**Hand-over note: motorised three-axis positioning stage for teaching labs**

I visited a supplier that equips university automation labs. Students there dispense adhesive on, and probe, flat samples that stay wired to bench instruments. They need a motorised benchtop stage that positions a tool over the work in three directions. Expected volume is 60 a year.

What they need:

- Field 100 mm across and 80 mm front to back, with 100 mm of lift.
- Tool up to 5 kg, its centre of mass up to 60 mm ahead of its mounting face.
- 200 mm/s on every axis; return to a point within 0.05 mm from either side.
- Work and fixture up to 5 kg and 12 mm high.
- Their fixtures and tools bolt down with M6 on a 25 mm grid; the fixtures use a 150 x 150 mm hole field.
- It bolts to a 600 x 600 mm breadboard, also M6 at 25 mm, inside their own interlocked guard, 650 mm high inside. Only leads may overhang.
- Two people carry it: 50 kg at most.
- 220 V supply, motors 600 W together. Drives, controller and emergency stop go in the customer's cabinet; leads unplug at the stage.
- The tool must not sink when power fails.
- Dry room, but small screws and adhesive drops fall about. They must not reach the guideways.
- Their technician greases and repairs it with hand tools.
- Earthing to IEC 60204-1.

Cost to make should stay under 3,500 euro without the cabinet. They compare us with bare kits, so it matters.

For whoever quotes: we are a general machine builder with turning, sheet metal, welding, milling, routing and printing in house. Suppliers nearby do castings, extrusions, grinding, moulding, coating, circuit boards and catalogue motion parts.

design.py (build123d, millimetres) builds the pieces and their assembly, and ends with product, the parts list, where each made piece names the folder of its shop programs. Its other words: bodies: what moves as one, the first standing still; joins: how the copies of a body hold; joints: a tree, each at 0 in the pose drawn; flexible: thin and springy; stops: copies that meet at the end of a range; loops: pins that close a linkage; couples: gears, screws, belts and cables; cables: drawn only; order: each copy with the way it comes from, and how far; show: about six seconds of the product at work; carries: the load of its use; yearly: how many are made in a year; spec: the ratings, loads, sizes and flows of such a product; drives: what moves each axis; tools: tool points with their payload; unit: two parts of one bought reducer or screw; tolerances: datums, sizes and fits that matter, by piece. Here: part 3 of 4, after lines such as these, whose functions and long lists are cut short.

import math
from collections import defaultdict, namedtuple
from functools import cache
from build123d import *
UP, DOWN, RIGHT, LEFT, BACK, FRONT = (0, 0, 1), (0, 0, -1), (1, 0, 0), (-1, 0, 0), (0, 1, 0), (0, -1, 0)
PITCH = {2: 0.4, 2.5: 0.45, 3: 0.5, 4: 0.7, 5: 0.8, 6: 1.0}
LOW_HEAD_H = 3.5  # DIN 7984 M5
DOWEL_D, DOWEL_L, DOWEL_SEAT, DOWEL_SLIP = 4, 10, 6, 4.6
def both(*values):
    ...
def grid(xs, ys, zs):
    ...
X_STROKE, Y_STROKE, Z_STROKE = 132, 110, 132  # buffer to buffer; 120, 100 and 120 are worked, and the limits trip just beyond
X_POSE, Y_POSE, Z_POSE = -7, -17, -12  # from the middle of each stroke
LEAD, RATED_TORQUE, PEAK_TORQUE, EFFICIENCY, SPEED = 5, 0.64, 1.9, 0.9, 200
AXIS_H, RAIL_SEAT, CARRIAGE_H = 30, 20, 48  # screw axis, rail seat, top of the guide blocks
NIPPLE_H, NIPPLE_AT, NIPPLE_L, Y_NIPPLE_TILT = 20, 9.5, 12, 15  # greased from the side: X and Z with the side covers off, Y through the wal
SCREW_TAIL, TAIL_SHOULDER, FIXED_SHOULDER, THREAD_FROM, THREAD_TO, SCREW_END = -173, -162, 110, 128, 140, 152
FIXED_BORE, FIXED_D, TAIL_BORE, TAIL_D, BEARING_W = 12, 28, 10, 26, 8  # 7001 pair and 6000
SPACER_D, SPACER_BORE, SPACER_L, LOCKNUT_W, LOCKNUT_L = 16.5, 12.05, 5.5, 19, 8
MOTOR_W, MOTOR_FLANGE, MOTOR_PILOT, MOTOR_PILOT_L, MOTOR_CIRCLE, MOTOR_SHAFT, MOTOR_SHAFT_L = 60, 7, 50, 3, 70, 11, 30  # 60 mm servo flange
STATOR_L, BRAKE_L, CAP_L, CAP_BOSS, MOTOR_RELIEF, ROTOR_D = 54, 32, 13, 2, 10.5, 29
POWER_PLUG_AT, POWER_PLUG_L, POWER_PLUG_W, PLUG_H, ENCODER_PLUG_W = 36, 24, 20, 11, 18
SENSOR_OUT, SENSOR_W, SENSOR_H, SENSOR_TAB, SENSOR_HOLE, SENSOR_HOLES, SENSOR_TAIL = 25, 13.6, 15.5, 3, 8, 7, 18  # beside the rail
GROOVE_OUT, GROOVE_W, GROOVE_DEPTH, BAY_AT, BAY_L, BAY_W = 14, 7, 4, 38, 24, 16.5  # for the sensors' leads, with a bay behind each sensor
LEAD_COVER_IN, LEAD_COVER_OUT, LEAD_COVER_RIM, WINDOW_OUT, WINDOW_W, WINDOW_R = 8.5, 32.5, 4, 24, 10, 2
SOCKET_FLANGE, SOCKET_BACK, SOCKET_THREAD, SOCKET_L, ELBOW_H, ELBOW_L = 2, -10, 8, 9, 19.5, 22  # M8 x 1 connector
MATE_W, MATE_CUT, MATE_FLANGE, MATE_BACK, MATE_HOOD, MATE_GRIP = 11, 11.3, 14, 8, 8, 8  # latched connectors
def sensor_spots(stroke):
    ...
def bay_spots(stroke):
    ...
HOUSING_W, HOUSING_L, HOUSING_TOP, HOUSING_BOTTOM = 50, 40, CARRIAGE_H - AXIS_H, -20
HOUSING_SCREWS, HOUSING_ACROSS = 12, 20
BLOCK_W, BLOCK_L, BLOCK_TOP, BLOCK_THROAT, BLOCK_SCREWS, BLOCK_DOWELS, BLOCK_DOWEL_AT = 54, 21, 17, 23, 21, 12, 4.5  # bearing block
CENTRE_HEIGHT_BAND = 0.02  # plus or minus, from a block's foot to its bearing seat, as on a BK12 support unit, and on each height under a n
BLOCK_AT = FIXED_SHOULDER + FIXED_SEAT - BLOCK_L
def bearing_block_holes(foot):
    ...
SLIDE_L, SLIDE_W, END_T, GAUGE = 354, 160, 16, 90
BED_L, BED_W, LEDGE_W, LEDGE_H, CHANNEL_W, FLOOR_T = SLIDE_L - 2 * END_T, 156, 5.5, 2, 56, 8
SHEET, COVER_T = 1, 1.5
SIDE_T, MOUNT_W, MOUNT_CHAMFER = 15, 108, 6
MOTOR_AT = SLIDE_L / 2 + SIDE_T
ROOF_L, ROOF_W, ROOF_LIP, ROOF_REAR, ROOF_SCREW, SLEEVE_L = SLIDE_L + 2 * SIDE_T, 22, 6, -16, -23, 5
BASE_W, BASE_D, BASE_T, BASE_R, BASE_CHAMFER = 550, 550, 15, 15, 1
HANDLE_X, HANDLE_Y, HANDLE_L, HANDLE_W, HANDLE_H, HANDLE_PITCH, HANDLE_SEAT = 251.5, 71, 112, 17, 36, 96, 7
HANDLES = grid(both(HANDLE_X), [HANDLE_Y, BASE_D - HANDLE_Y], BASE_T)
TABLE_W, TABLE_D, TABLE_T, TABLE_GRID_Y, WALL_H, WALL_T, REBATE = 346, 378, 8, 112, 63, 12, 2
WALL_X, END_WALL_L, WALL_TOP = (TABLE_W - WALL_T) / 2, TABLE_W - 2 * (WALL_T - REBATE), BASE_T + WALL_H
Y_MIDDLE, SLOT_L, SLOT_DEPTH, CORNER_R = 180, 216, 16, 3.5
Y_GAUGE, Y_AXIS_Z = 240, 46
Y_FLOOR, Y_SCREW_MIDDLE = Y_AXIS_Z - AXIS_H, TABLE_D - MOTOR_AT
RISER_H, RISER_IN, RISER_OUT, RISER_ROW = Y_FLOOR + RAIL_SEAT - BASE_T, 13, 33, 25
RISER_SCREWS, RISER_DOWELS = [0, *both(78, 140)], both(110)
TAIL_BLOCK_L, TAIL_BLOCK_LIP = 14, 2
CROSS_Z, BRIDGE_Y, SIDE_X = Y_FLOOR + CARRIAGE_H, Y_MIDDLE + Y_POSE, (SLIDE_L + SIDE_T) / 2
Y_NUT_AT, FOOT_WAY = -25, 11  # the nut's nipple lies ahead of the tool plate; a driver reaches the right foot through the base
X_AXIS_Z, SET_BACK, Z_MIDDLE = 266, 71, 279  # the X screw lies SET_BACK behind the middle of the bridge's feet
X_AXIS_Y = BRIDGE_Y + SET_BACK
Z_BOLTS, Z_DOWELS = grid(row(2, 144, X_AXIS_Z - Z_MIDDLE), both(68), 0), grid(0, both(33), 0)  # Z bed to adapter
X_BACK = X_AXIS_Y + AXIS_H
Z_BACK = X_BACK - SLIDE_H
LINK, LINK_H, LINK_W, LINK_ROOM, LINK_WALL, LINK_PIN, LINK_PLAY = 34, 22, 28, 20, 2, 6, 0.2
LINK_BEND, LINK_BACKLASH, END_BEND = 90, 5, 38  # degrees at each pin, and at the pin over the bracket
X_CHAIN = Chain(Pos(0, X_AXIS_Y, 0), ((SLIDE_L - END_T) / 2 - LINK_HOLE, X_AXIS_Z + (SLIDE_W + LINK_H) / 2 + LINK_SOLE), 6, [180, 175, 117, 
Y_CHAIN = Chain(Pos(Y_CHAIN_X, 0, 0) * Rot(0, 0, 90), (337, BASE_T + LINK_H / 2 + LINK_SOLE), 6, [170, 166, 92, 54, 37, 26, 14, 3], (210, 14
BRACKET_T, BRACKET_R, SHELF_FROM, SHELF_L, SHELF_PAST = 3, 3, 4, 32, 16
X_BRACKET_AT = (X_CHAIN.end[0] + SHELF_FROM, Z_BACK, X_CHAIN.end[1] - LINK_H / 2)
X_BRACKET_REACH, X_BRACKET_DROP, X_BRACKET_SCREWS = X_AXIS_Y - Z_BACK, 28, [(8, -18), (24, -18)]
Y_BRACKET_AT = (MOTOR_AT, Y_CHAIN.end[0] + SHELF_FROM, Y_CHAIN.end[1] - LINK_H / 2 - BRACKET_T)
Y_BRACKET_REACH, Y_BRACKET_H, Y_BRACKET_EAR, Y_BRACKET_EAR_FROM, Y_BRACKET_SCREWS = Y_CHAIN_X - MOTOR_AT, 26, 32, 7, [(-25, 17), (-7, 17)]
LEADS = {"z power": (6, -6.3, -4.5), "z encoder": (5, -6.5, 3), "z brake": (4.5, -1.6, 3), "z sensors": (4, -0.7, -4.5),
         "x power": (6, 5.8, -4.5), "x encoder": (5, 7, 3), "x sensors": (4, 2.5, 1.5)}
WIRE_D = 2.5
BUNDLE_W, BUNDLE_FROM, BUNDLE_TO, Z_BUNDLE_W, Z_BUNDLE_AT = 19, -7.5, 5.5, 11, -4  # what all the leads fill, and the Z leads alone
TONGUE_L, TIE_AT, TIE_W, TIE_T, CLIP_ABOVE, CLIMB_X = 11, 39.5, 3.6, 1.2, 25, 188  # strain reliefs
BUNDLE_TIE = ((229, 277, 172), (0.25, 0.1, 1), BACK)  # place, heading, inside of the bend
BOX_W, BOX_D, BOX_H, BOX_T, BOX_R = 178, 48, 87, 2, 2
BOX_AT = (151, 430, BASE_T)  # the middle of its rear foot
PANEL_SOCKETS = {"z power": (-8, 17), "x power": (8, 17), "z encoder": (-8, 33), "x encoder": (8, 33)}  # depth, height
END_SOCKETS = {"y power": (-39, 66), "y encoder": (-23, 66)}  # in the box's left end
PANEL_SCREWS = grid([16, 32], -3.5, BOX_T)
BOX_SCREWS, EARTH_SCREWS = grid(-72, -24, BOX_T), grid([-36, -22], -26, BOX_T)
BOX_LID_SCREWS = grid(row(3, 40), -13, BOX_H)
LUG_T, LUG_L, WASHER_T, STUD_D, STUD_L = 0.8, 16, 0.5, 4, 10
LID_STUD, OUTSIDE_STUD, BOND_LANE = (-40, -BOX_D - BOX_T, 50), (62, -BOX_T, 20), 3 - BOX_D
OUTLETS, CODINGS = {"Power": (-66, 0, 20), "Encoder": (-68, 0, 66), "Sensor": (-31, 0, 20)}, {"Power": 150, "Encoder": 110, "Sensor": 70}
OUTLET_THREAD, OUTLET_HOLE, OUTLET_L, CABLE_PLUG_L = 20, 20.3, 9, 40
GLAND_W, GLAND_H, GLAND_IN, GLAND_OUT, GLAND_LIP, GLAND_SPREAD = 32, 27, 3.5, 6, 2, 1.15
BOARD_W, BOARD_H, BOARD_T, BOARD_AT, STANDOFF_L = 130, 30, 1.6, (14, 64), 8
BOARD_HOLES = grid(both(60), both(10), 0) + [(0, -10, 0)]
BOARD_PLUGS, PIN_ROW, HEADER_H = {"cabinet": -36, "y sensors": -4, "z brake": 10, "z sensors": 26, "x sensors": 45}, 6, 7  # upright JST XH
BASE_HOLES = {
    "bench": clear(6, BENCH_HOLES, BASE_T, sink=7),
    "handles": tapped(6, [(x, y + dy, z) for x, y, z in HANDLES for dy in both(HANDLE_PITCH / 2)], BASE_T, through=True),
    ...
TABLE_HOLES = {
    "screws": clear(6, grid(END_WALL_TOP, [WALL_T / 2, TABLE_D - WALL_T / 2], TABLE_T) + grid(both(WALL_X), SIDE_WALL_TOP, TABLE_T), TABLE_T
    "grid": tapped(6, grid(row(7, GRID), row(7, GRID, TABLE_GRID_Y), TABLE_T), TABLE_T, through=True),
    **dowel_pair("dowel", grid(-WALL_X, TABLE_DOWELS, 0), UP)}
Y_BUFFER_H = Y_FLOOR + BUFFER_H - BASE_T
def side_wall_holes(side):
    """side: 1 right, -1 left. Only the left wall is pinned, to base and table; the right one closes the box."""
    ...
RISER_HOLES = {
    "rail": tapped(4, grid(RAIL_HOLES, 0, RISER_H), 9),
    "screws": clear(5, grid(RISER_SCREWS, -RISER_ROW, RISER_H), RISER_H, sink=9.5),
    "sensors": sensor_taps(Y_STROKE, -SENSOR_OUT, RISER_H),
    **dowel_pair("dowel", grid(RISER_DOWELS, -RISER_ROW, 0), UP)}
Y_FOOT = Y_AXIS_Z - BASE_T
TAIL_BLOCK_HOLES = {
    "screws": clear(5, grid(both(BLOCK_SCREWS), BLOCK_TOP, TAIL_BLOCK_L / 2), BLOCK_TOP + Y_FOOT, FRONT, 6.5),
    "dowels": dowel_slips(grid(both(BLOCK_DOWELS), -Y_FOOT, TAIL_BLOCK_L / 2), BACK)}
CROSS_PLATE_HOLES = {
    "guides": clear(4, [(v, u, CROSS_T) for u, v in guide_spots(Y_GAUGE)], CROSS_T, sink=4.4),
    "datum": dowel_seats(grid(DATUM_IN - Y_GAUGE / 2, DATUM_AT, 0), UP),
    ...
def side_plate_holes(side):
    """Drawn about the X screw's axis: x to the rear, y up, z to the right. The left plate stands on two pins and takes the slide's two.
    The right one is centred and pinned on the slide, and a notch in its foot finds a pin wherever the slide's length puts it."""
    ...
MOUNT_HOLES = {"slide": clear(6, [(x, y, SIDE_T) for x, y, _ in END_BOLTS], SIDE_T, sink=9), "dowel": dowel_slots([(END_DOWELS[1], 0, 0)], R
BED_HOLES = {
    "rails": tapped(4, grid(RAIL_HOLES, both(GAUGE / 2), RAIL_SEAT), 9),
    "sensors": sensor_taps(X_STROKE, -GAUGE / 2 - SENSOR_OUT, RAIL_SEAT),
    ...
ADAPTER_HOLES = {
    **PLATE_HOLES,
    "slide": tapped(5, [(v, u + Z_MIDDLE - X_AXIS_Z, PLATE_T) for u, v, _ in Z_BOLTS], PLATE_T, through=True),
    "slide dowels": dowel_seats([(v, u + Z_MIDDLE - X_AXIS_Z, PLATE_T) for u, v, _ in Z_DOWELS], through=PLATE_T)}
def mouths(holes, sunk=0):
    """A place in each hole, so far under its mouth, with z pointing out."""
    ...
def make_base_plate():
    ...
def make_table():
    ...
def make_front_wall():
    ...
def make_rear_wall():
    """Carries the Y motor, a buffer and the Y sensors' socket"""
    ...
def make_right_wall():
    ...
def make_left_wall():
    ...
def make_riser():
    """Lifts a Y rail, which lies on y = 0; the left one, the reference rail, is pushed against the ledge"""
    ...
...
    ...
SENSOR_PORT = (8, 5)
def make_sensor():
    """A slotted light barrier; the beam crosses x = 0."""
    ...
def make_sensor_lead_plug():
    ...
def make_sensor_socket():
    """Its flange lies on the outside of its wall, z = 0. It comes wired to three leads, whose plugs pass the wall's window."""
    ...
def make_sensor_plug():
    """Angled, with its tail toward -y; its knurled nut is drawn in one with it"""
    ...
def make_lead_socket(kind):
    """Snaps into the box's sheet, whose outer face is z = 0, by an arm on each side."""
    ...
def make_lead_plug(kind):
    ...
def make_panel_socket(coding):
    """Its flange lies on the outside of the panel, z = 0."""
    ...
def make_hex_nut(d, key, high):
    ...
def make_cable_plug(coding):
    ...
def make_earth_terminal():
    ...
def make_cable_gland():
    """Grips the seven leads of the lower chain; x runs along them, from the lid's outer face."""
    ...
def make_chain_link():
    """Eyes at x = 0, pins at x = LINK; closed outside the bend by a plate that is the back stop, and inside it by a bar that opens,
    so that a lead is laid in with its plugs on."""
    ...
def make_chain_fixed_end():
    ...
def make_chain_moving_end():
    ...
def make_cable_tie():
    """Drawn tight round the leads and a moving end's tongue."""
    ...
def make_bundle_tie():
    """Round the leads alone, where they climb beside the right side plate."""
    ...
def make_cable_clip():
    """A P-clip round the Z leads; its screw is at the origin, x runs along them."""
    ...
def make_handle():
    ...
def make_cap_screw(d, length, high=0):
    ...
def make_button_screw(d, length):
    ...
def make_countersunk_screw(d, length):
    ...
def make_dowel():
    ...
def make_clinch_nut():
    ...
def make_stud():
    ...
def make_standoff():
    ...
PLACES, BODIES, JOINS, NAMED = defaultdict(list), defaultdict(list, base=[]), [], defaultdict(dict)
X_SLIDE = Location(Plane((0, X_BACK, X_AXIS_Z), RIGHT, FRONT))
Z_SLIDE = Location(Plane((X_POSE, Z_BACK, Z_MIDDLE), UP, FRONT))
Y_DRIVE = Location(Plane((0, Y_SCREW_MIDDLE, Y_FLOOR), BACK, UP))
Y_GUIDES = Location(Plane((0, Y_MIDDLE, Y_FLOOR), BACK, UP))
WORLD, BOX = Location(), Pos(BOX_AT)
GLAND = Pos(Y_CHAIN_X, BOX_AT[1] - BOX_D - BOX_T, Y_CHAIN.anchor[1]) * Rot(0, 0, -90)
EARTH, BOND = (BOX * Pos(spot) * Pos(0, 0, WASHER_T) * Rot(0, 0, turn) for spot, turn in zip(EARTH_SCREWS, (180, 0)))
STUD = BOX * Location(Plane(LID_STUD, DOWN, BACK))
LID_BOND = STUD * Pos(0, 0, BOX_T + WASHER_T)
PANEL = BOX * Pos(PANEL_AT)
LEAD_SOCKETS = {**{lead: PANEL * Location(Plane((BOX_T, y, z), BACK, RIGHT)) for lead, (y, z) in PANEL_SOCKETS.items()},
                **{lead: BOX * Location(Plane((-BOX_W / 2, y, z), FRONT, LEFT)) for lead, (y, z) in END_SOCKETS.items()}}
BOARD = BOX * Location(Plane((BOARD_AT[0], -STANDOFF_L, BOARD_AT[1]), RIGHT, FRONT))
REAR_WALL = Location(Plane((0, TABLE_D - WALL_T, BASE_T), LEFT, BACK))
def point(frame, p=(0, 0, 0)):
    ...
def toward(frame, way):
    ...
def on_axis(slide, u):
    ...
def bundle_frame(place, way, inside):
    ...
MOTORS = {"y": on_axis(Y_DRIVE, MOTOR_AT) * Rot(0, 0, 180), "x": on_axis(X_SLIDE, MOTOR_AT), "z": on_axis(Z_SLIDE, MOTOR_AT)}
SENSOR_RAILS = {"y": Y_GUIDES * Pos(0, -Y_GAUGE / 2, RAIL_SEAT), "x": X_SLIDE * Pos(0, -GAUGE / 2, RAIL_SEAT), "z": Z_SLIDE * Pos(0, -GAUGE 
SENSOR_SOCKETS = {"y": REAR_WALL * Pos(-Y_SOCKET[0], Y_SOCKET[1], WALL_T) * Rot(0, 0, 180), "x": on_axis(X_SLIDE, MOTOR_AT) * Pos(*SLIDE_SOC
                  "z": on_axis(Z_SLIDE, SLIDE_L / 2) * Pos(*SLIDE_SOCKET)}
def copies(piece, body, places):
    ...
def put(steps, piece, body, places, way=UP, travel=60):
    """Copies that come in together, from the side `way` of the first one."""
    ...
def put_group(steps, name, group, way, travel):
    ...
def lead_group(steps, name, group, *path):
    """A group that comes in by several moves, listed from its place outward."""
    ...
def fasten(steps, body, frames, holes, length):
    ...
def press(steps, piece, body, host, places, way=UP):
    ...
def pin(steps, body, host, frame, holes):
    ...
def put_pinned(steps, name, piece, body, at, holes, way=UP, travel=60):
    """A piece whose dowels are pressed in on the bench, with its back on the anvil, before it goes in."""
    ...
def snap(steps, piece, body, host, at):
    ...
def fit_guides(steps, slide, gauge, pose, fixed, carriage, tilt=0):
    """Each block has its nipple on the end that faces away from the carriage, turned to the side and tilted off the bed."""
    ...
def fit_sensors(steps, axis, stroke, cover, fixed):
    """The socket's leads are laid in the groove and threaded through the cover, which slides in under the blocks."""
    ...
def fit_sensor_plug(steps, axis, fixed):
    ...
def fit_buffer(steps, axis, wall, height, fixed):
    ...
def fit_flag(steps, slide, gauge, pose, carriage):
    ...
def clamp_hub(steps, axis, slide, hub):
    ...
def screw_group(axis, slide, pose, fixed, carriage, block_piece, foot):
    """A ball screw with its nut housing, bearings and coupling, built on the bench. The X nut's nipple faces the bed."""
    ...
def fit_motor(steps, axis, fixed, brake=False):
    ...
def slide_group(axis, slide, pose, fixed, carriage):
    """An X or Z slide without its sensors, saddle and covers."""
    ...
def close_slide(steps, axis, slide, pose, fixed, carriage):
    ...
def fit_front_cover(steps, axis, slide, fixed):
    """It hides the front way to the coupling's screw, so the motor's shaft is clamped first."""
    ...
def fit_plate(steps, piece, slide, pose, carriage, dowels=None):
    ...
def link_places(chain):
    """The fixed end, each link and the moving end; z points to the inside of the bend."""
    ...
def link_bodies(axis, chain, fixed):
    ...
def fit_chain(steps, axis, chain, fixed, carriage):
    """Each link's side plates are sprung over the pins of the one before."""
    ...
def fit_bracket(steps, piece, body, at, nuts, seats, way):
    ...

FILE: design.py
def build_base(steps):
    base, = put(steps, "Base plate", "base", [WORLD])
    pin(steps, "base", base, WORLD, BASE_HOLES["dowels"])
    risers = [Pos(side * Y_GAUGE / 2, Y_MIDDLE, BASE_T) * Rot(0, 0, side * 90) for side in both(1)]
    put(steps, "Rail riser", "base", risers)
    fasten(steps, "base", risers, RISER_HOLES["screws"], 20)
    fit_guides(steps, Y_GUIDES, Y_GAUGE, Y_POSE, "base", "bridge", Y_NIPPLE_TILT)
    drive, tail = screw_group("y", Y_DRIVE, BRIDGE_Y + Y_NUT_AT - Y_SCREW_MIDDLE, "base", "bridge", "Y bearing block", Y_FOOT), on_axis(Y_DRIVE, SCREW_TAIL)
    put(drive, "Y tail block", "base", [tail], DOWN, 25)
    put_group(steps, "y screw", drive, list(UP), 80)
    fasten(steps, "base", [on_axis(Y_DRIVE, BLOCK_AT)], bearing_block_holes(Y_FOOT)["screws"], 50)
    fasten(steps, "base", [tail], TAIL_BLOCK_HOLES["screws"], 50)
    left, right = (Location(Plane((side * (TABLE_W / 2 - WALL_T), 0, BASE_T), (0, side, 0), (side, 0, 0))) for side in both(1))
    put_pinned(steps, "left wall", "Left wall", "base", left, side_wall_holes(-1)["table dowels"], BACK, 70)
    front, rear, front_wall = [], [], Location(Plane((0, WALL_T, BASE_T), RIGHT, FRONT))
    put(front, "Front wall", "base", [front_wall])
    fit_buffer(front, "y", front_wall, Y_BUFFER_H, "base")
    put_group(steps, "front wall", front, list(FRONT), 60)
    put(rear, "Rear wall", "base", [REAR_WALL])
    fit_motor(rear, "y", "base")
    put_group(steps, "rear wall", rear, list(BACK), 60)
    fasten(steps, "base", [left], side_wall_holes(-1)["corners"], 16)
    fit_sensors(steps, "y", Y_STROKE, "Y lead cover", "base")
    put(steps, "Right wall", "base", [right])
    fasten(steps, "base", [right], side_wall_holes(1)["corners"], 16)
    fasten(steps, "base", [WORLD], BASE_HOLES["walls"], 20)
    clamp_hub(steps, "y", Y_DRIVE, 1)
    fit_buffer(steps, "y", REAR_WALL, Y_BUFFER_H, "base")


def build_bridge(steps):
    """The X slide, with the right side plate already on it, is lowered to the right of its place and pushed left onto the pins."""
    frame, cross = [], Pos(0, BRIDGE_Y, CROSS_Z)
    left, right = (Location(Plane((side * SIDE_X - SIDE_T / 2, X_AXIS_Y, X_AXIS_Z), BACK, RIGHT)) for side in both(1))
    NAMED["y"]["carriage"], = put(frame, "Cross plate", "bridge", [cross])
    for key in ("foot dowels", "datum"):
        pin(frame, "bridge", NAMED["y"]["carriage"], cross, CROSS_PLATE_HOLES[key])
    put(frame, "Left side plate", "bridge", [left], BACK, 20)
    fasten(frame, "bridge", [cross], CROSS_PLATE_HOLES["left foot"], 20)
    fit_flag(frame, Y_GUIDES, Y_GAUGE, Y_POSE, "bridge")
    put_group(steps, "bridge frame", frame, list(UP), 60)
    fasten(steps, "bridge", [cross], CROSS_PLATE_HOLES["guides"], 12)
    put(steps, "Low head screw M5x12", "bridge", [cross * seat for seat in mouths(CROSS_PLATE_HOLES["nut"], CROSS_PLATE_HOLES["nut"].sink)], travel=25)
    table = Pos(0, 0, WALL_TOP)
    put(steps, "Table", "base", [table], travel=290)
    fasten(steps, "base", [table], TABLE_HOLES["screws"], 12)
    slide = slide_group("x", X_SLIDE, X_POSE, "bridge", "x carriage")
    put(slide, "Right side plate", "bridge", [right])
    fasten(slide, "bridge", [right], side_plate_holes(1)["slide"], 16)
    fit_sensors(slide, "x", X_STROKE, "Lead cover", "bridge")
    close_slide(slide, "x", X_SLIDE, X_POSE, "bridge", "x carriage")
    lead_group(steps, "x slide", slide, (12, 0, 0), (0, 0, 280))
    fasten(steps, "bridge", [left], side_plate_holes(-1)["slide"], 16)
    fasten(steps, "bridge", [cross], CROSS_PLATE_HOLES["right foot"], 20)
    fit_motor(steps, "x", "bridge")
    fit_front_cover(steps, "x", X_SLIDE, "bridge")
    roof = Pos(0, X_AXIS_Y + ROOF_REAR, X_AXIS_Z + SLIDE_W / 2 + SLEEVE_L + COVER_T)
    put(steps, "Roof sleeve", "bridge", [roof * Pos(x, y, -COVER_T - SLEEVE_L) for x, y, _ in ROOF_HOLES], travel=20)
    put(steps, "X roof", "bridge", [roof])
    put(steps, "Cap screw M3x12", "bridge", [roof * Pos(spot) for spot in ROOF_HOLES], travel=20)


def build_column(steps):
    fit_plate(steps, "Adapter plate", X_SLIDE, X_POSE, "x carriage", ADAPTER_HOLES["slide dowels"])
    put_group(steps, "z slide", slide_group("z", Z_SLIDE, Z_POSE, "x carriage", "z carriage"), list(FRONT), 220)
    fasten(steps, "x carriage", [Z_SLIDE], BED_HOLES["mount"], 20)
    fit_sensors(steps, "z", Z_STROKE, "Lead cover", "x carriage")
    close_slide(steps, "z", Z_SLIDE, Z_POSE, "x carriage", "z carriage")
    mount = on_axis(Z_SLIDE, SLIDE_L / 2)
    put(steps, "Motor mount", "x carriage", [mount])
    fasten(steps, "x carriage", [mount], MOUNT_HOLES["slide"], 16)
    fit_motor(steps, "z", "x carriage", brake=True)
    fit_front_cover(steps, "z", Z_SLIDE, "x carriage")
    fit_plate(steps, "Tool plate", Z_SLIDE, Z_POSE, "z carriage")


def lead_kind(lead):
    return lead.split()[1].capitalize()


def fit_lead_sockets(steps, host, leads):
    for lead in leads:
        NAMED[lead]["socket"] = snap(steps, lead_kind(lead) + " socket", "base", host, LEAD_SOCKETS[lead])


def fit_stud(steps, host, at, terminal):
    press(steps, "Earth stud", "base", host, [at], DOWN)
    put(steps, "Serrated washer", "base", [at * Pos(0, 0, BOX_T)])
    if terminal:
        put(steps, "Earth terminal", "base", [at * Pos(0, 0, BOX_T + WASHER_T)])
    put(steps, "Earth nut", "base", [at * Pos(0, 0, BOX_T + WASHER_T + LUG_T * terminal)])


def build_box(steps):
    """Box and bracket are wired on the bench; on the machine every lead is only plugged in."""
    group, outlets = [], [BOX * Location(Plane(spot, RIGHT, BACK)) for spot in OUTLETS.values()]
    box, = put(group, "Connector box", "base", [BOX])
    press(group, "Clinch nut", "base", box, [BOX * Location(Plane((x, y, z - BOX_T), z_dir=DOWN)) for x, y, z in BOX_LID_SCREWS])
    press(group, "Standoff", "base", box, [BOX * Location(Plane(spot, z_dir=FRONT)) for spot in STANDOFFS], DOWN)
    fit_stud(group, box, BOX * Location(Plane(OUTSIDE_STUD, RIGHT, BACK)), terminal=False)
    for name, outlet in zip(OUTLETS, outlets):
        put(group, name + " inlet", "base", [outlet])
    put(group, "Socket nut", "base", [at * Pos(0, 0, -BOX_T - 3) for at in outlets], DOWN)
    fit_lead_sockets(group, box, END_SOCKETS)
    put(group, "Sensor board", "base", [BOARD])
    put(group, "Button screw M3x6", "base", [BOARD * Pos(x, y, BOARD_T) for x, y, _ in BOARD_HOLES])
    fit_sensor_plug(steps, "y", "base")
    put_group(steps, "connector box", group, list(BACK), 130)
    put(steps, "Button screw M4x8", "base", [BOX * Pos(spot) for spot in BOX_SCREWS], travel=20)
    for piece, z in (("Serrated washer", -WASHER_T), ("Earth terminal", 0), ("Button screw M4x10", LUG_T)):
        put(steps, piece, "base", [at * Pos(0, 0, z) for at in (EARTH, BOND)], travel=100)
    group = []
    fit_lead_sockets(group, put(group, "Socket bracket", "base", [PANEL])[0], PANEL_SOCKETS)
    lead_group(steps, "socket bracket", group, (18, 0, 0), (0, -50, 0), (0, 0, 100))
    put(steps, "Button screw M4x10", "base", [PANEL * Pos(spot) for spot in PANEL_SCREWS], travel=100)

def build_wiring(steps):
    fit_bracket(steps, "X chain bracket", "x carriage", Pos(X_BRACKET_AT), X_SHELF_NUTS, [(x, BRACKET_T, z) for x, z in X_BRACKET_SCREWS], BACK)
    fit_bracket(steps, "Y chain bracket", "bridge", Pos(Y_BRACKET_AT), Y_SHELF_NUTS, [(BRACKET_T, y, z) for y, z in Y_BRACKET_SCREWS], RIGHT)
    fit_chain(steps, "x", X_CHAIN, "bridge", "x carriage")
    fit_chain(steps, "y", Y_CHAIN, "base", "bridge")
    steps.append({"put": copies("Bundle tie", "bridge", [bundle_frame(*BUNDLE_TIE)]), "in_place": "tied"})
    clip = Location(Plane(((SLIDE_L - END_T) / 2, X_BACK, X_AXIS_Z + CLIP_ABOVE), DOWN, BACK))
    put(steps, "Cable clip", "bridge", [clip])
    put(steps, "Button screw M3x6", "bridge", [clip * Pos(0, 0, TIE_T)], travel=25)
    fit_sensor_plug(steps, "x", "bridge")
    fit_sensor_plug(steps, "z", "x carriage")
    for lead, at in LEAD_SOCKETS.items():
        snap(steps, lead_kind(lead) + " lead plug", "base", NAMED[lead]["socket"], at * Pos(0, 0, MATE_HOOD))
    put(steps, "Cable gland", "base", [GLAND], travel=100)
    group = []
    fit_stud(group, put(group, "Connector lid", "base", [BOX])[0], STUD, terminal=True)
    put_group(steps, "connector lid", group, list(UP), 100)
    put(steps, "Button screw M3x6", "base", [BOX * Pos(x, y, z + BOX_T) for x, y, z in BOX_LID_SCREWS], travel=15)
    for name, spot in OUTLETS.items():
        put(steps, name + " cable plug", "base", [BOX * Location(Plane(spot, RIGHT, BACK))])
    put(steps, "Handle", "base", [Pos(spot) for spot in HANDLES])
    put(steps, "Cap screw M6x16", "base", mouths(BASE_HOLES["handles"], -HANDLE_SEAT))


ORDER = []
build_base(ORDER)
build_bridge(ORDER)
build_column(ORDER)
build_box(ORDER)
build_wiring(ORDER)

# ------------------------------------------------------------------ motion
# Each axis: its slide, the body that it stands on, the body that it moves, stroke and pose.
AXES = {"y": (Y_DRIVE, "base", "bridge", Y_STROKE, Y_POSE), "x": (X_SLIDE, "bridge", "x carriage", X_STROKE, X_POSE), "z": (Z_SLIDE, "x carriage", "z carriage", Z_STROKE, Z_POSE)}
RANGE = {axis: [-stroke / 2 - pose, stroke / 2 - pose] for axis, (*_, stroke, pose) in AXES.items()}
CHAINS = {"x": X_CHAIN, "y": Y_CHAIN}


def thrust(torque):
    return round(2 * math.pi * EFFICIENCY * torque * 1000 / LEAD, -1)


def chain_pins(axis, chain):
    """The hinges of a chain, hung from both its ends, and the pin in the bend where the two runs meet."""
    _, fixed, carriage, *_ = AXES[axis]
    bodies, places, meet = [*link_bodies(axis, chain, fixed)[chain.lying - 1:], carriage], link_places(chain)[chain.lying + 1:], chain.meet
    hinges, headings = [], [180, *chain.headings, 0]
    for k, bend in enumerate(a - b for a, b in zip(headings, headings[1:])):
        on, moves, way = (bodies[k], bodies[k + 1], BACK) if k < meet else (bodies[k + 1], bodies[k], FRONT)
        least, most = -chain.sag if on == fixed else -LINK_BACKLASH, END_BEND if on == carriage else LINK_BEND
        hinges.append({"name": f"{axis} chain {k + 1}", "type": "hinge", "on": on, "moves": moves, "at": point(places[k]), "axis": toward(chain.frame, way),
                       "range": [least - bend, most - bend], "limp": True})
    return hinges[:meet] + hinges[:meet:-1], {"between": bodies[meet:meet + 2], "at": point(places[meet]), "axis": toward(chain.frame, BACK)}


def move(seconds, **places):
    return {"move": {axis: place - AXES[axis][-1] for axis, place in places.items()}, "seconds": seconds}


# ------------------------------------------------------------------ cables
def via(body, frame, *stations):
    return [[body, point(frame, p), toward(frame, way)] for p, way in stations]


def through_chain(axis, lead):
    """From the fixed end to the moving end."""
    chain, (_, y, z), (_, fixed, carriage, *_) = CHAINS[axis], LEADS[lead], AXES[axis]
    _, *places, last = link_places(chain)
    middles = [p for body, at in zip(link_bodies(axis, chain, fixed), places) for p in via(body, at, ((LINK / 2, y, z), RIGHT))]
    return middles + via(carriage, last, ((LINK / 2, y, z), RIGHT), ((TIE_AT + TIE_W / 2, y, z), RIGHT))


def in_bundle(lead, *stations):
    """A lead that keeps its lane along stations of the bundle: place, heading, inside of the bend."""
    _, y, z = LEADS[lead]
    return [p for station in stations for p in via("bridge", bundle_frame(*station), ((0, y, z), RIGHT))]


def backward(stations):
    return [[body, p, [-v for v in way]] for body, p, way in reversed(stations)]


def in_box(*stations):
    return via("base", BOX, *stations)


# The ends in the connector box; each points out of its plug or contact.
def board_plug(name):
    return via("base", BOARD, ((BOARD_PLUGS[name], PIN_ROW, BOARD_T + HEADER_H), UP))


def outlet_back(name, dx=0, dz=0):
    x, _, z = OUTLETS[name]
    return in_box(((x + dx, -OUTLET_L, z + dz), FRONT))


def socket_back(lead):
    return via("base", LEAD_SOCKETS[lead], ((0, 0, -MATE_BACK), DOWN))


def lead_plug(lead):
    return via("base", LEAD_SOCKETS[lead], ((0, 0, MATE_HOOD + MATE_GRIP), UP))


def terminal(lug):
    return via("base", lug, ((LUG_L, 0, 2.2), RIGHT))


# Ways through the box, from a lead's plug to the gland
BOX_WAYS = {"z power": [((44, -28, 15), (1, -0.2, -0.6))], "z encoder": [((49, -30, 26), (0.9, -0.4, -1))], "x encoder": [((62, -17, 26), (0.7, -0.6, -0.5))],
            "z brake": [((41, -36, 62), (1, -0.2, -0.8)), ((58, -32, 33), (0.3, 0.1, -1))],
            "z sensors": [((52, -31, 61), (0.8, 0.1, -1)), ((63, -28, 24), (0, -0.1, -1))],
            "x sensors": [((64, -34, 57), (0.2, 0, -1)), ((67, -33, 28), DOWN)]}


def to_bridge(lead):
    """From its plug in the box, through the Y chain, and up beside the right side plate."""
    _, y, z = LEADS[lead]
    gland = via("base", GLAND, *[((x, GLAND_SPREAD * y, GLAND_SPREAD * z), RIGHT) for x in (-GLAND_IN, GLAND_OUT)])
    start = lead_plug(lead) if lead in LEAD_SOCKETS else board_plug(lead)
    return start + in_box(*BOX_WAYS.get(lead, [])) + gland + through_chain("y", lead) + in_bundle(lead, BUNDLE_TIE)


def to_column(lead):
    """On behind the cross slide and through the X chain."""
    climb = in_bundle(lead, ((215, 283, 214), (-1, 0, 1), BACK), ((CLIMB_X, 276, 256), UP, BACK),
                      ((CLIMB_X, X_BACK + TIE_T - BUNDLE_FROM, X_AXIS_Z + CLIP_ABOVE), UP, BACK), ((CLIMB_X, 279, 340), UP, BACK),
                      ((191, 250, 368), (-0.15, -1, 0), UP), ((168, X_AXIS_Y - 5, 361), (-1, -0.1, -0.35), UP))
    return to_bridge(lead) + climb + through_chain("x", lead)


def power_plug(axis, across=0):
    return via(AXES[axis][1], MOTORS[axis], ((-MOTOR_W / 2 - PLUG_H / 2, across, POWER_PLUG_AT - POWER_PLUG_L / 2 + 2.5), (0.45, 0, 1)))


def encoder_plug(axis, length=STATOR_L):
    return via(AXES[axis][1], MOTORS[axis], ((-MOTOR_W / 2 - 8, 0, length - 1), (1, 0, 1)))


def sensor_plug(axis):
    return via(AXES[axis][1], SENSOR_SOCKETS[axis], ((0, -ELBOW_L, ELBOW_H), BACK))


def sensor_wires(axis, wall):
    """From three sensors to their socket, in a wall so thick. The two far leads dive into a bay, run under the cover and rise from the last bay."""
    _, body, _, stroke, _ = AXES[axis]
    bays, low, wires = bay_spots(stroke), WIRE_D / 2 + 0.2 - GROOVE_DEPTH, []
    for k, u in enumerate(sensor_spots(stroke)):
        way = [((u + SENSOR_TAIL + MATE_GRIP, -SENSOR_OUT, SHEET + SENSOR_PORT[1] / 2), RIGHT)]
        if k < 2:
            lane, rise = 1.5 - 3 * k - GROOVE_OUT, 3 - 3.5 * k - WINDOW_OUT
            way += [((bays[k], -WINDOW_OUT + 1, low + 1), (1, 0.5, -0.4)), ((bays[k] + 18 - 3 * k, lane, low), RIGHT), ((bays[-1] - 15, lane, low), RIGHT),
                    ((bays[-1], rise + 1, low + 0.5), (1, -0.5, 0.25)), ((bays[-1] + 13, rise, 4), (1, 0, 0.4))]
        else:
            way += [((bays[-1] + 10, -SENSOR_OUT, 10), (1, 0.1, 0.35))]
        up = 3.5 * (k - 1) * (-1 if axis == "y" else 1)
        wires.append(via(body, SENSOR_RAILS[axis], *way) + via(body, SENSOR_SOCKETS[axis], ((0, up, -wall), UP), ((0, up, SOCKET_BACK), UP)))
    return wires


def to_cabinet(name, lane, d):
    """From a plug behind the connector box, round the left of the base to the cabinet."""
    (x, _, z), floor, s = OUTLETS[name], d / 2, 10 * lane
    return in_box(((x, CABLE_PLUG_L, z), BACK)) + via(
        "base", WORLD, ((BOX_AT[0] + x - 25, 545 + s, BASE_T + z / 2), (-0.6, 1, -z / 100)), ((0, 600 + s, floor), LEFT), ((-200, 598 + s, floor), (-1, -0.1, 0)),
        ((-300 - s, 535 + s / 2, floor), (-0.5, -1, 0)), ((-352 - s, 412, floor), (-0.3, -1, 0)), ((-398 - s, 180, floor), (-0.05, -1, 0)), ((-345 - s, -35, floor), (0.4, -1, 0)))


def box_looms():
    """Loose cores from the three inlets to the sockets, the board and the earth screw, and the lid's bond,
    which lies behind the lid in a loop that lets it be lifted off"""
    loop = [((x, BOND_LANE, z), way) for x, z, way in ((-10, 4, LEFT), (-68, 4, LEFT), (-80, 16, UP), (-80, 32, UP), (-71, 41, RIGHT), (-62, 31, DOWN), (-51, 19, RIGHT))]
    return [(3.5, socket_back("x power") + in_box(((-14, -20, 12), (-1, -0.4, -0.1)), ((-50, -25, 16), (-1, 0.2, 0.1))) + backward(outlet_back("Power", 4, 0))),
            (3.5, socket_back("z power") + in_box(((-30, -39, 19), LEFT), ((-56, -33, 22), (-1, 0.6, 0.1))) + backward(outlet_back("Power", 0, 3))),
            (3.5, socket_back("y power") + in_box(((-68, -37, 52), (0, 0.2, -1))) + backward(outlet_back("Power", -4, 1))),
            (WIRE_D, terminal(EARTH) + backward(outlet_back("Power", 0, -4))),
            (3, socket_back("x encoder") + in_box(((-45, -17, 39), (-1, -0.2, 0.4)), ((-60, -22, 53), (-0.5, 0.1, 1))) + backward(outlet_back("Encoder", 3, -2))),
            (3, socket_back("z encoder") + in_box(((-12, -22, 36), (-1, 0.1, 0)), ((-45, -22, 38), (-1, -0.1, 0.3)), ((-65, -24, 52), (-0.4, 0.1, 1))) + backward(outlet_back("Encoder", -1, -3))),
            (3, socket_back("y encoder") + backward(outlet_back("Encoder", 0, 3))),
            (5, outlet_back("Sensor") + in_box(((-29, -32, 36), (0, -0.2, 1)), ((-25, -35, 54), UP)) + backward(board_plug("cabinet"))),
            (WIRE_D, terminal(BOND) + in_box(((3, -35, 4), FRONT), *loop) + backward(terminal(LID_BOND)))]


def cables():
    on_column = lambda *stations: via("x carriage", Pos(X_POSE, Z_BACK, Z_MIDDLE + SLIDE_L / 2), *stations)
    on_bridge = lambda *stations: via("bridge", Pos(MOTOR_AT, X_AXIS_Y, X_AXIS_Z), *stations)
    over_y_motor = lambda *stations: via("base", Pos(0, TABLE_D, Y_AXIS_Z), *stations)
    runs = [
        (6, lead_plug("y power") + over_y_motor(((-24, 9, 42), LEFT), ((-46, 8, 20), (0, 0.1, -1))) + power_plug("y")),
        (5, lead_plug("y encoder") + over_y_motor(((-30, 29, 39), LEFT), ((-51, 37, 18), (0, 0.3, -1))) + encoder_plug("y")),
        (4, board_plug("y sensors") + in_box(((0, -30, 71), (-1, -0.4, -0.2))) + sensor_plug("y")),
        (6, to_bridge("x power") + on_bridge(((29, 35, -57), (-1, 0.1, 0.4)), ((8, 18, -47), (0, -1, 0.3))) + power_plug("x")),
        (5, to_bridge("x encoder") + on_bridge(((48, 38, -69), (-0.5, -1, 1))) + encoder_plug("x")),
        (4, to_bridge("x sensors") + on_bridge(((38, 39, -71), (-1, -0.9, 1))) + sensor_plug("x")),
        (6, to_column("z power") + on_column(((47, -1, 18), (0.3, -1, 0.3))) + power_plug("z", 3)),
        (4.5, to_column("z brake") + on_column(((39, 7, 17), (0.4, -1, 0.7))) + power_plug("z", -4)),
        (5, to_column("z encoder") + on_column(((65, 12, 8), (0.4, -0.6, 1)), ((55, -26, 60), (-0.2, -0.3, 1))) + encoder_plug("z", STATOR_L + BRAKE_L)),
        (4, to_column("z sensors") + on_column(((31, 16, 9), (0.2, -0.1, 1)), ((53, 3, 26), (1, -0.4, -0.1))) + sensor_plug("z"))]
    runs += [(WIRE_D, wire) for axis, wall in (("y", WALL_T), ("x", END_T + SIDE_T), ("z", END_T)) for wire in sensor_wires(axis, wall)]
    runs += box_looms() + [(d, to_cabinet(name, lane, d)) for name, lane, d in (("Power", -1, 9), ("Encoder", 0, 7), ("Sensor", 1, 7))]
    return [{"d": d, "finish": "black rubber", "through": through} for d, through in runs]


# ------------------------------------------------------------------ list of pieces
def made(folder, material="aluminium 6061-T6", finish="black anodised"):
    return {"folder": folder, "material": material, "finish": finish}


def bought(name, material, finish, grams, threads=()):
    return {"bought": name, "material": material, "finish": finish, "grams": grams} | ({"threads": list(threads)} if threads else {})


def thread(male, d, pitch, start, end):
    return {"male": male, "d": d, "pitch": pitch, "from": [0, 0, start], "to": [0, 0, end]}


def taps(holes):
    return [{"male": False, "d": holes.d, "pitch": PITCH[holes.d], "from": list(spot), "to": list(Vector(spot) + Vector(holes.into) * holes.depth)} for spot in holes.spots]


def pedestal_limits(foot, length, dowel_at):
    """Foot and bearing seat are finished in one set-up, so that a screw's bearings stand at one height; the dowels set them across."""
    sole, seat = [0, -foot, length / 2], [0, 0, length / 2]
    return {"general": "ISO 2768-mK", "datums": [sole, *[[x, DOWEL_SLIP / 2 - foot, dowel_at] for x in both(BLOCK_DOWELS)]],
            "features": [{"at": seat, "size": "H7", "position": 2 * CENTRE_HEIGHT_BAND, "ra": 0.8}, {"at": sole, "place": CENTRE_HEIGHT_BAND}]}


def housing_limits():
    """Pad and bore are finished in one set-up, so that the nut hangs at the bearings' height."""
    pad = [0, HOUSING_TOP, HOUSING_L / 2]
    return {"general": "ISO 2768-mK", "datums": [pad, *[[x, HOUSING_TOP - DOWEL_SEAT / 2, HOUSING_L / 2] for x in both(HOUSING_ACROSS)]],
            "features": [{"at": [0, 0, HOUSING_L / 2], "size": "H7", "position": 2 * CENTRE_HEIGHT_BAND, "ra": 0.8}, {"at": pad, "place": CENTRE_HEIGHT_BAND}]}


def seat_limits(faces, holes):
    """Rail seats, and the face at whose level the bearing block stands. The first face and two holes in the underside are the datums."""
    return {"general": "ISO 2768-mK", "datums": [list(faces[0]), *[[x, y, DOWEL_SLIP / 2] for x, y, _ in holes]],
            "features": [{"at": list(spot), "place": CENTRE_HEIGHT_BAND} for spot in faces]}


SERVO = "AC servo motor 200 W 220 V 1.5 A, 0.64 N m, 3000 rpm, 60 mm flange, with 23-bit encoder"
BRAKE_SERVO = SERVO + " and 24 V holding brake 1.27 N m"
GUIDE = "linear guide HGR15 x 320 with two HGH15CA blocks, accuracy class H"
BALL_SCREW = "ball screw SFU1605 x 325, rolled C7, with flanged nut, preloaded by oversize balls, ends machined"
FIXED_BEARING = "angular contact ball bearing 7001, 12 x 28 x 8, matched pair"
CHAIN = "cable chain, 17 x 20 inside, pitch 34, R24, half closed, opens on the inside, with end links"
BUFFER = "stop buffer, polyurethane 90 Shore A, 50 x 10 x 13, bonded on a steel plate with two holes"
FEEDS = {"Sensor": "24 V DC supply, limit signals and brake", "Encoder": "5 V DC supply and serial data", "Power": "250 V 5 A phases, with four earth contacts that mate first"}
MATES = {"Power": "4 poles, 250 V 5 A, earth first", "Encoder": "6 poles, 50 V 1 A, shielded"}
BLACK, SILVER = "#1c1c1e plastic", "#d8d9db paint"
STANDARDS = {"Cap": "ISO4762", "Button": "ISO7380", "Countersunk": "ISO10642"}
# These clamp less than their diameter (table, box corners, covers, brackets), so they are ordered with a nylon patch in the thread.
# It holds again after a cover or the X roof has been off for greasing, and does no harm to handles, clip, board or bearing covers.
PATCHED, PATCH = ("Cap screw M3x12", "Cap screw M6x12", "Cap screw M6x16", "Button screw M3x6", "Button screw M4x8"), " with thread lock, polyamide patch DIN 267-28"
# Of class 12.9: the couplings' own screws, and those that hold the end blocks and the Y bearing block when an axis runs into its buffer.
HIGH_TENSILE = ("M2.5x10", "M5x20", "M5x50")

if __name__ == "__main__":
    base_plate, table, front_wall, rear_wall, left_wall, right_wall = make_base_plate(), make_table(), make_front_wall(), make_rear_wall(), make_left_wall(), make_right_wall()
    riser, y_bearing_block, y_tail_block = make_riser(), make_y_bearing_block(), make_y_tail_block()
    cross_plate, left_side_plate, right_side_plate = make_cross_plate(), make_left_side_plate(), make_right_side_plate()
    bed, drive_end_block, idle_end_block, saddle = make_bed(), make_drive_end_block(), make_idle_end_block(), make_saddle()
    adapter_plate, tool_plate, motor_mount, centring_ring = make_adapter_plate(), make_tool_plate(), make_motor_mount(), make_centring_ring()
    nut_housing, slide_bearing_block, bearing_cover, bearing_spacer = make_nut_housing(), make_bearing_block(), make_bearing_cover(), make_bearing_spacer()
    front_cover, side_cover, sensor_flag = make_front_cover(), make_side_cover(), make_sensor_flag()
    x_roof, roof_sleeve = make_x_roof(), ring(6, 3.2, SLEEVE_L, 0)
    slide_lead_cover, y_lead_cover = make_lead_cover(), make_y_lead_cover()
    x_chain_bracket, y_chain_bracket, socket_bracket = make_x_chain_bracket(), make_y_chain_bracket(), make_socket_bracket()
    connector_box, connector_lid, sensor_board = make_connector_box(), make_connector_lid(), make_sensor_board()
    rail, guide_block, guide_nipple, ball_screw, ball_nut = make_rail(), make_guide_block(), make_guide_nipple(), make_ball_screw(), make_ball_nut()
    fixed_inner, fixed_outer = make_inner_ring(FIXED_BORE), make_outer_ring(FIXED_BORE, FIXED_D)
    tail_inner, tail_outer = make_inner_ring(TAIL_BORE), make_outer_ring(TAIL_BORE, TAIL_D)
    e_clip, locknut, coupling, buffer, buffer_plate = make_e_clip(), make_locknut(), make_coupling(), make_buffer(), make_buffer_plate()
    motor, rotor, brake_motor, brake_rotor, encoder = make_motor(), make_rotor(), make_brake_motor(), make_brake_rotor(), make_encoder()
    motor_power_plug, motor_encoder_plug = make_power_plug(), make_encoder_plug()
    sensor, sensor_lead_plug, sensor_socket, sensor_socket_plug = make_sensor(), make_sensor_lead_plug(), make_sensor_socket(), make_sensor_plug()
    power_socket, encoder_socket = make_lead_socket("Power"), make_lead_socket("Encoder")
    power_lead_plug, encoder_lead_plug = make_lead_plug("Power"), make_lead_plug("Encoder")
    socket_nut, earth_nut = make_hex_nut(OUTLET_THREAD, 24, 3), make_hex_nut(STUD_D, 7, 3.2)
    earth_terminal, earth_stud, serrated_washer = make_earth_terminal(), make_stud(), ring(8, 4.3, WASHER_T, 0)
    cable_gland, tongue_tie, bundle_tie, cable_clip = make_cable_gland(), make_cable_tie(), make_bundle_tie(), make_cable_clip()
    chain_link, chain_fixed_end, chain_moving_end, handle = make_chain_link(), make_chain_fixed_end(), make_chain_moving_end(), make_handle()
    dowel, clinch_nut, standoff = make_dowel(), make_clinch_nut(), make_standoff()
    assembly = Compound(children=[
        *[at * base_plate for at in PLACES["Base plate"]],  # Base plate
        *[at * table for at in PLACES["Table"]],  # Table
        *[at * front_wall for at in PLACES["Front wall"]],  # Front wall
        *[at * rear_wall for at in PLACES["Rear wall"]],  # Rear wall
        *[at * left_wall for at in PLACES["Left wall"]],  # Left wall
        *[at * right_wall for at in PLACES["Right wall"]],  # Right wall
        *[at * riser for at in PLACES["Rail riser"]],  # Rail riser
        *[at * y_bearing_block for at in PLACES["Y bearing block"]],  # Y bearing block
        *[at * y_tail_block for at in PLACES["Y tail block"]],  # Y tail block
        *[at * cross_plate for at in PLACES["Cross plate"]],  # Cross plate
        *[at * left_side_plate for at in PLACES["Left side plate"]],  # Left side plate
        *[at * right_side_plate for at in PLACES["Right side plate"]],  # Right side plate
        *[at * bed for at in PLACES["Slide bed"]],  # Slide bed
        *[at * drive_end_block for at in PLACES["Drive end block"]],  # Drive end block
        *[at * idle_end_block for at in PLACES["Idle end block"]],  # Idle end block
        *[at * saddle for at in PLACES["Saddle"]],  # Saddle
        *[at * adapter_plate for at in PLACES["Adapter plate"]],  # Adapter plate
        *[at * tool_plate for at in PLACES["Tool plate"]],  # Tool plate
        *[at * motor_mount for at in PLACES["Motor mount"]],  # Motor mount
        *[at * centring_ring for at in PLACES["Centring ring"]],  # Centring ring
        *[at * nut_housing for at in PLACES["Nut housing"]],  # Nut housing
        *[at * slide_bearing_block for at in PLACES["Bearing block"]],  # Bearing block
        *[at * bearing_cover for at in PLACES["Bearing cover"]],  # Bearing cover
        *[at * bearing_spacer for at in PLACES["Bearing spacer"]],  # Bearing spacer
        *[at * front_cover for at in PLACES["Front cover"]],  # Front cover
        *[at * side_cover for at in PLACES["Side cover"]],  # Side cover
        *[at * x_roof for at in PLACES["X roof"]],  # X roof
        *[at * sensor_flag for at in PLACES["Sensor flag"]],  # Sensor flag
        *[at * slide_lead_cover for at in PLACES["Lead cover"]],  # Lead cover
        *[at * y_lead_cover for at in PLACES["Y lead cover"]],  # Y lead cover
        *[at * x_chain_bracket for at in PLACES["X chain bracket"]],  # X chain bracket
        *[at * y_chain_bracket for at in PLACES["Y chain bracket"]],  # Y chain bracket
        *[at * connector_box for at in PLACES["Connector box"]],  # Connector box
        *[at * connector_lid for at in PLACES["Connector lid"]],  # Connector lid
        *[at * socket_bracket for at in PLACES["Socket bracket"]],  # Socket bracket
        *[at * sensor_board for at in PLACES["Sensor board"]],  # Sensor board
        *[at * rail for at in PLACES["Rail"]],  # Rail
        *[at * guide_block for at in PLACES["Guide block"]],  # Guide block
        *[at * guide_nipple for at in PLACES["Guide nipple"]],  # Guide nipple
        *[at * ball_screw for at in PLACES["Ball screw"]],  # Ball screw
        *[at * ball_nut for at in PLACES["Ball nut"]],  # Ball nut
        *[at * fixed_inner for at in PLACES["Fixed bearing inner ring"]],  # Fixed bearing inner ring
        *[at * fixed_outer for at in PLACES["Fixed bearing outer ring"]],  # Fixed bearing outer ring
        *[at * tail_inner for at in PLACES["Tail bearing inner ring"]],  # Tail bearing inner ring
        *[at * tail_outer for at in PLACES["Tail bearing outer ring"]],  # Tail bearing outer ring
        *[at * e_clip for at in PLACES["E-clip"]],  # E-clip
        *[at * locknut for at in PLACES["Locknut"]],  # Locknut
        *[at * coupling for at in PLACES["Coupling"]],  # Coupling
        *[at * buffer for at in PLACES["Buffer"]],  # Buffer
        *[at * buffer_plate for at in PLACES["Buffer plate"]],  # Buffer plate
        *[at * motor for at in PLACES["Motor"]],  # Motor
        *[at * rotor for at in PLACES["Motor rotor"]],  # Motor rotor
        *[at * encoder for at in PLACES["Motor encoder"]],  # Motor encoder
        *[at * brake_motor for at in PLACES["Brake motor"]],  # Brake motor
        *[at * brake_rotor for at in PLACES["Brake motor rotor"]],  # Brake motor rotor
        *[at * encoder for at in PLACES["Brake motor encoder"]],  # Brake motor encoder
        *[at * motor_power_plug for at in PLACES["Power plug"]],  # Power plug
        *[at * motor_encoder_plug for at in PLACES["Encoder plug"]],  # Encoder plug
        *[at * sensor for at in PLACES["Sensor"]],  # Sensor
        *[at * sensor_lead_plug for at in PLACES["Sensor lead plug"]],  # Sensor lead plug
        *[at * sensor_socket for at in PLACES["Sensor socket"]],  # Sensor socket
        *[at * sensor_socket_plug for at in PLACES["Sensor plug"]],  # Sensor plug
        *[at * make_panel_socket(CODINGS["Sensor"]) for at in PLACES["Sensor inlet"]],  # Sensor inlet
        *[at * make_panel_socket(CODINGS["Encoder"]) for at in PLACES["Encoder inlet"]],  # Encoder inlet
        *[at * make_panel_socket(CODINGS["Power"]) for at in PLACES["Power inlet"]],  # Power inlet
        *[at * socket_nut for at in PLACES["Socket nut"]],  # Socket nut
        *[at * make_cable_plug(CODINGS["Sensor"]) for at in PLACES["Sensor cable plug"]],  # Sensor cable plug
        *[at * make_cable_plug(CODINGS["Encoder"]) for at in PLACES["Encoder cable plug"]],  # Encoder cable plug
        *[at * make_cable_plug(CODINGS["Power"]) for at in PLACES["Power cable plug"]],  # Power cable plug
        *[at * earth_terminal for at in PLACES["Earth terminal"]],  # Earth terminal
        *[at * earth_stud for at in PLACES["Earth stud"]],  # Earth stud
        *[at * earth_nut for at in PLACES["Earth nut"]],  # Earth nut
        *[at * serrated_washer for at in PLACES["Serrated washer"]],  # Serrated washer
        *[at * roof_sleeve for at in PLACES["Roof sleeve"]],  # Roof sleeve
        *[at * power_socket for at in PLACES["Power socket"]],  # Power socket
        *[at * encoder_socket for at in PLACES["Encoder socket"]],  # Encoder socket
        *[at * power_lead_plug for at in PLACES["Power lead plug"]],  # Power lead plug
        *[at * encoder_lead_plug for at in PLACES["Encoder lead plug"]],  # Encoder lead plug
        *[at * tongue_tie for at in PLACES["Cable tie"]],  # Cable tie
        *[at * bundle_tie for at in PLACES["Bundle tie"]],  # Bundle tie
        *[at * cable_clip for at in PLACES["Cable clip"]],  # Cable clip
        *[at * cable_gland for at in PLACES["Cable gland"]],  # Cable gland
        *[at * chain_link for at in PLACES["Chain link"]],  # Chain link
        *[at * chain_fixed_end for at in PLACES["Chain fixed end"]],  # Chain fixed end
        *[at * chain_moving_end for at in PLACES["Chain moving end"]],  # Chain moving end
        *[at * handle for at in PLACES["Handle"]],  # Handle
        *[at * dowel for at in PLACES["Dowel"]],  # Dowel
        *[at * clinch_nut for at in PLACES["Clinch nut"]],  # Clinch nut
        *[at * standoff for at in PLACES["Standoff"]],  # Standoff
        *[at * make_cap_screw(2, 10) for at in PLACES["Cap screw M2x10"]],  # Cap screw M2x10
        *[at * make_cap_screw(2.5, 10) for at in PLACES["Cap screw M2.5x10"]],  # Cap screw M2.5x10
        *[at * make_cap_screw(3, 8) for at in PLACES["Cap screw M3x8"]],  # Cap screw M3x8
        *[at * make_cap_screw(3, 10) for at in PLACES["Cap screw M3x10"]],  # Cap screw M3x10
        *[at * make_cap_screw(3, 12) for at in PLACES["Cap screw M3x12"]],  # Cap screw M3x12
        *[at * make_cap_screw(4, 10) for at in PLACES["Cap screw M4x10"]],  # Cap screw M4x10
        *[at * make_cap_screw(4, 12) for at in PLACES["Cap screw M4x12"]],  # Cap screw M4x12
        *[at * make_cap_screw(4, 16) for at in PLACES["Cap screw M4x16"]],  # Cap screw M4x16
        *[at * make_cap_screw(5, 12) for at in PLACES["Cap screw M5x12"]],  # Cap screw M5x12
        *[at * make_cap_screw(5, 20) for at in PLACES["Cap screw M5x20"]],  # Cap screw M5x20
        *[at * make_cap_screw(5, 40) for at in PLACES["Cap screw M5x40"]],  # Cap screw M5x40
        *[at * make_cap_screw(5, 50) for at in PLACES["Cap screw M5x50"]],  # Cap screw M5x50
        *[at * make_cap_screw(6, 12) for at in PLACES["Cap screw M6x12"]],  # Cap screw M6x12
        *[at * make_cap_screw(6, 16) for at in PLACES["Cap screw M6x16"]],  # Cap screw M6x16
        *[at * make_cap_screw(6, 20) for at in PLACES["Cap screw M6x20"]],  # Cap screw M6x20
        *[at * make_cap_screw(5, 12, LOW_HEAD_H) for at in PLACES["Low head screw M5x12"]],  # Low head screw M5x12
        *[at * make_button_screw(3, 6) for at in PLACES["Button screw M3x6"]],  # Button screw M3x6
        *[at * make_button_screw(4, 8) for at in PLACES["Button screw M4x8"]],  # Button screw M4x8
        *[at * make_button_screw(4, 10) for at in PLACES["Button screw M4x10"]],  # Button screw M4x10
        *[at * make_countersunk_screw(3, 8) for at in PLACES["Countersunk screw M3x8"]],  # Countersunk screw M3x8
    ])

product = {
    "name": "Three-axis gantry positioning stage",
    "yearly": 60,
    # Packed loose with each stage, besides the pieces below: 49 set screws M6 x 6 with a thread patch, to plug the table's unused holes.
    "pieces": {
        **{name: made(name.lower().replace(" ", "_")) for name in (
            "Base plate", "Table", "Front wall", "Rear wall", "Left wall", "Right wall", "Rail riser", "Y bearing block", "Y tail block",
            "Cross plate", "Left side plate", "Right side plate", "Drive end block", "Idle end block", "Saddle", "Adapter plate", "Tool plate",
            "Motor mount", "Nut housing", "Bearing block", "Bearing cover")},
        "Slide bed": made("slide_bed", finish="anodised aluminium"),
        "Centring ring": made("centring_ring", finish="aluminium"),
        "Bearing spacer": made("bearing_spacer", "stainless steel 303", "stainless steel"),
        **{name: made(name.lower().replace(" ", "_"), "stainless steel 304", "stainless steel") for name in ("Front cover", "Side cover", "X roof", "Sensor flag", "Lead cover", "Y lead cover")},
        **{name: made(name.lower().replace(" ", "_"), "mild steel S235", "black paint") for name in ("X chain bracket", "Y chain bracket", "Connector box", "Connector lid", "Socket bracket")},
        "Sensor board": made("sensor_board", "FR4", "green plastic"),
        "Rail": bought(GUIDE, "steel", "steel", 460),
        "Guide block": bought(GUIDE, "steel", "steel", 180, taps(GUIDE_TAPS)),
        "Guide nipple": bought(GUIDE, "steel", "zinc steel", 3),
        "Ball screw": bought(BALL_SCREW, "steel", "steel", 440, [thread(True, FIXED_BORE, 1, THREAD_FROM, THREAD_TO)]),

        "Ball nut": bought(BALL_SCREW, "steel", "steel", 190),
        "Fixed bearing inner ring": bought(FIXED_BEARING, "steel", "steel", 7),
        "Fixed bearing outer ring": bought(FIXED_BEARING, "steel", "steel", 14),
        "Tail bearing inner ring": {"bought": "BEARING 6000"},
        "Tail bearing outer ring": {"bought": "BEARING 6000"},
        "E-clip": {"bought": "DIN6799 7", "flexible": True},
        "Locknut": bought("bearing locknut RN12, M12x1, with locking screw and brass pad", "steel", "blackened steel", 14, [thread(False, FIXED_BORE, 1, 0, LOCKNUT_L)]),
        "Coupling": bought("double disc coupling 29 x 32, clamping hubs 10 and 11, 4 N m", "aluminium", "aluminium", 45, taps(CLAMP_TAPS)),
        "Buffer": bought(BUFFER, "TPU", "black rubber", 8),
        "Buffer plate": bought(BUFFER, "steel", "zinc steel", 11),
        "Motor": bought(SERVO, "aluminium", SILVER, 560, taps(POWER_PLUG_TAPS)),
        "Motor rotor": bought(SERVO, "steel", "steel", 190),
        "Motor encoder": bought(SERVO, "aluminium", BLACK, 70, taps(ENCODER_PLUG_TAPS)),
        "Brake motor": bought(BRAKE_SERVO, "aluminium", SILVER, 980, taps(POWER_PLUG_TAPS)),
        "Brake motor rotor": bought(BRAKE_SERVO, "steel", "steel", 250),
        "Brake motor encoder": bought(BRAKE_SERVO, "aluminium", BLACK, 70, taps(ENCODER_PLUG_TAPS)),
        "Power plug": bought("angled servo power plug, 6 poles, 250 V 5 A, keyed", "PA6", BLACK, 12),
        "Encoder plug": bought("angled feedback plug, 7 poles, shielded, keyed", "PA6", BLACK, 8),
        "Sensor": bought("slotted optical sensor, 5 mm slot, 24 V 35 mA, NPN, with 3-pole socket", "PC", BLACK, 2),
        "Sensor lead plug": bought("latching plug, 3 poles, 50 V 1 A, keyed", "PA6", BLACK, 0.5),
        "Sensor socket": bought("flanged socket M8x1, 5 poles, 50 V 1 A, keyed, with leads", "PA6", BLACK, 3, [thread(True, SOCKET_THREAD, 1, SOCKET_FLANGE, SOCKET_L)]),
        "Sensor plug": bought("angled plug M8x1 with locking nut, 5 poles, 50 V 1 A, keyed", "PA6", BLACK, 4, [thread(False, SOCKET_THREAD, 1, SOCKET_FLANGE + 1, SOCKET_L)]),
        **{name + " socket": bought(f"snap-in panel socket, {poles}, keyed", "PA6", BLACK, 3) for name, poles in MATES.items()},
        **{name + " lead plug": bought(f"latching plug, {poles}, keyed", "PA6", BLACK, 2) for name, poles in MATES.items()},
        **{name + " inlet": bought(f"round panel socket M20x1, 14 poles, shielded, keyed, for {feed}", "zinc", "chrome", 22,
                                   [thread(True, OUTLET_THREAD, 1, 0, -OUTLET_L), thread(True, OUTLET_THREAD, 1, 2, OUTLET_L + 2)]) for name, feed in FEEDS.items()},
        "Socket nut": bought("panel nut M20x1", "brass", "chrome", 4, [thread(False, OUTLET_THREAD, 1, 0, 3)]),
        **{name + " cable plug": bought(f"round cable plug M20x1 with cable clamp, 14 poles, shielded, keyed, for {feed}", "zinc", "chrome", 35,
                                        [thread(False, OUTLET_THREAD, 1, 4, OUTLET_L + 2)]) for name, feed in FEEDS.items()},
        "Earth terminal": bought("ring terminal M4, 1.5 mm2", "copper", "tin", 1),
        "Earth stud": {"bought": f"STUD M{STUD_D}x{STUD_L}"},
        "Earth nut": {"bought": f"ISO4032 M{STUD_D}"},
        "Serrated washer": bought("serrated lock washer DIN 6798 A 4.3", "steel", "zinc steel", 0.2),
        "Roof sleeve": bought("spacer sleeve 6 x 3.2 x 5, for M3", "steel", "zinc steel", 0.8),
        "Cable tie": bought("cable tie 3.6 x 140", "PA6", BLACK, 0.5),
        "Bundle tie": bought("cable tie 3.6 x 100", "PA6", BLACK, 0.4),
        "Cable clip": bought("P-clip 12, for M3", "PA6", BLACK, 1),
        "Cable gland": bought("split cable gland for seven leads, with strain relief", "rubber", "black rubber", 13),
        "Chain link": bought(CHAIN, "PA6", BLACK, 8),
        "Chain fixed end": bought(CHAIN, "PA6", BLACK, 6),
        "Chain moving end": bought(CHAIN, "PA6", BLACK, 6),
        "Handle": bought("bridge handle, 96 between M6 holes", "PA6-GF30", BLACK, 35),
        "Dowel": {"bought": f"ISO2338 {DOWEL_D}x{DOWEL_L}"},
        "Clinch nut": {"bought": "CLINCH M3"},
        "Standoff": {"bought": f"STANDOFF M3x{STANDOFF_L}"},
        "Low head screw M5x12": bought("low head cap screw DIN 7984 M5x12", "steel", "blackened steel", 3, [thread(True, 5, PITCH[5], 0, -12)]),
        **{name: {"bought": f"{STANDARDS[name.split()[0]]} {name.split()[-1]}" + PATCH * (name in PATCHED), "finish": "stainless steel"}
           for name in PLACES if name.split()[0] in STANDARDS},
        **{"Cap screw " + size: {"bought": f"ISO4762 {size} class 12.9", "finish": "blackened steel"} for size in HIGH_TENSILE}},
    "tolerances": {"Bearing block": pedestal_limits(AXIS_H - FLOOR_T, BLOCK_L, BLOCK_DOWEL_AT),
                   "Y bearing block": pedestal_limits(Y_FOOT, BLOCK_L, BLOCK_DOWEL_AT),
                   "Y tail block": pedestal_limits(Y_FOOT, TAIL_BLOCK_L, TAIL_BLOCK_L / 2),
                   "Nut housing": housing_limits(),
                   "Rail riser": seat_limits(grid(0, 0, [0, RISER_H]), grid([RISER_DOWELS[0], RISER_SCREWS[-1]], -RISER_ROW, 0)),
                   "Slide bed": seat_limits([*grid(0, both(GAUGE / 2), RAIL_SEAT), (BLOCK_AT, 0, FLOOR_T)], [Z_DOWELS[0], Z_BOLTS[1]])},
    "bodies": dict(BODIES),
    "joins": JOINS,
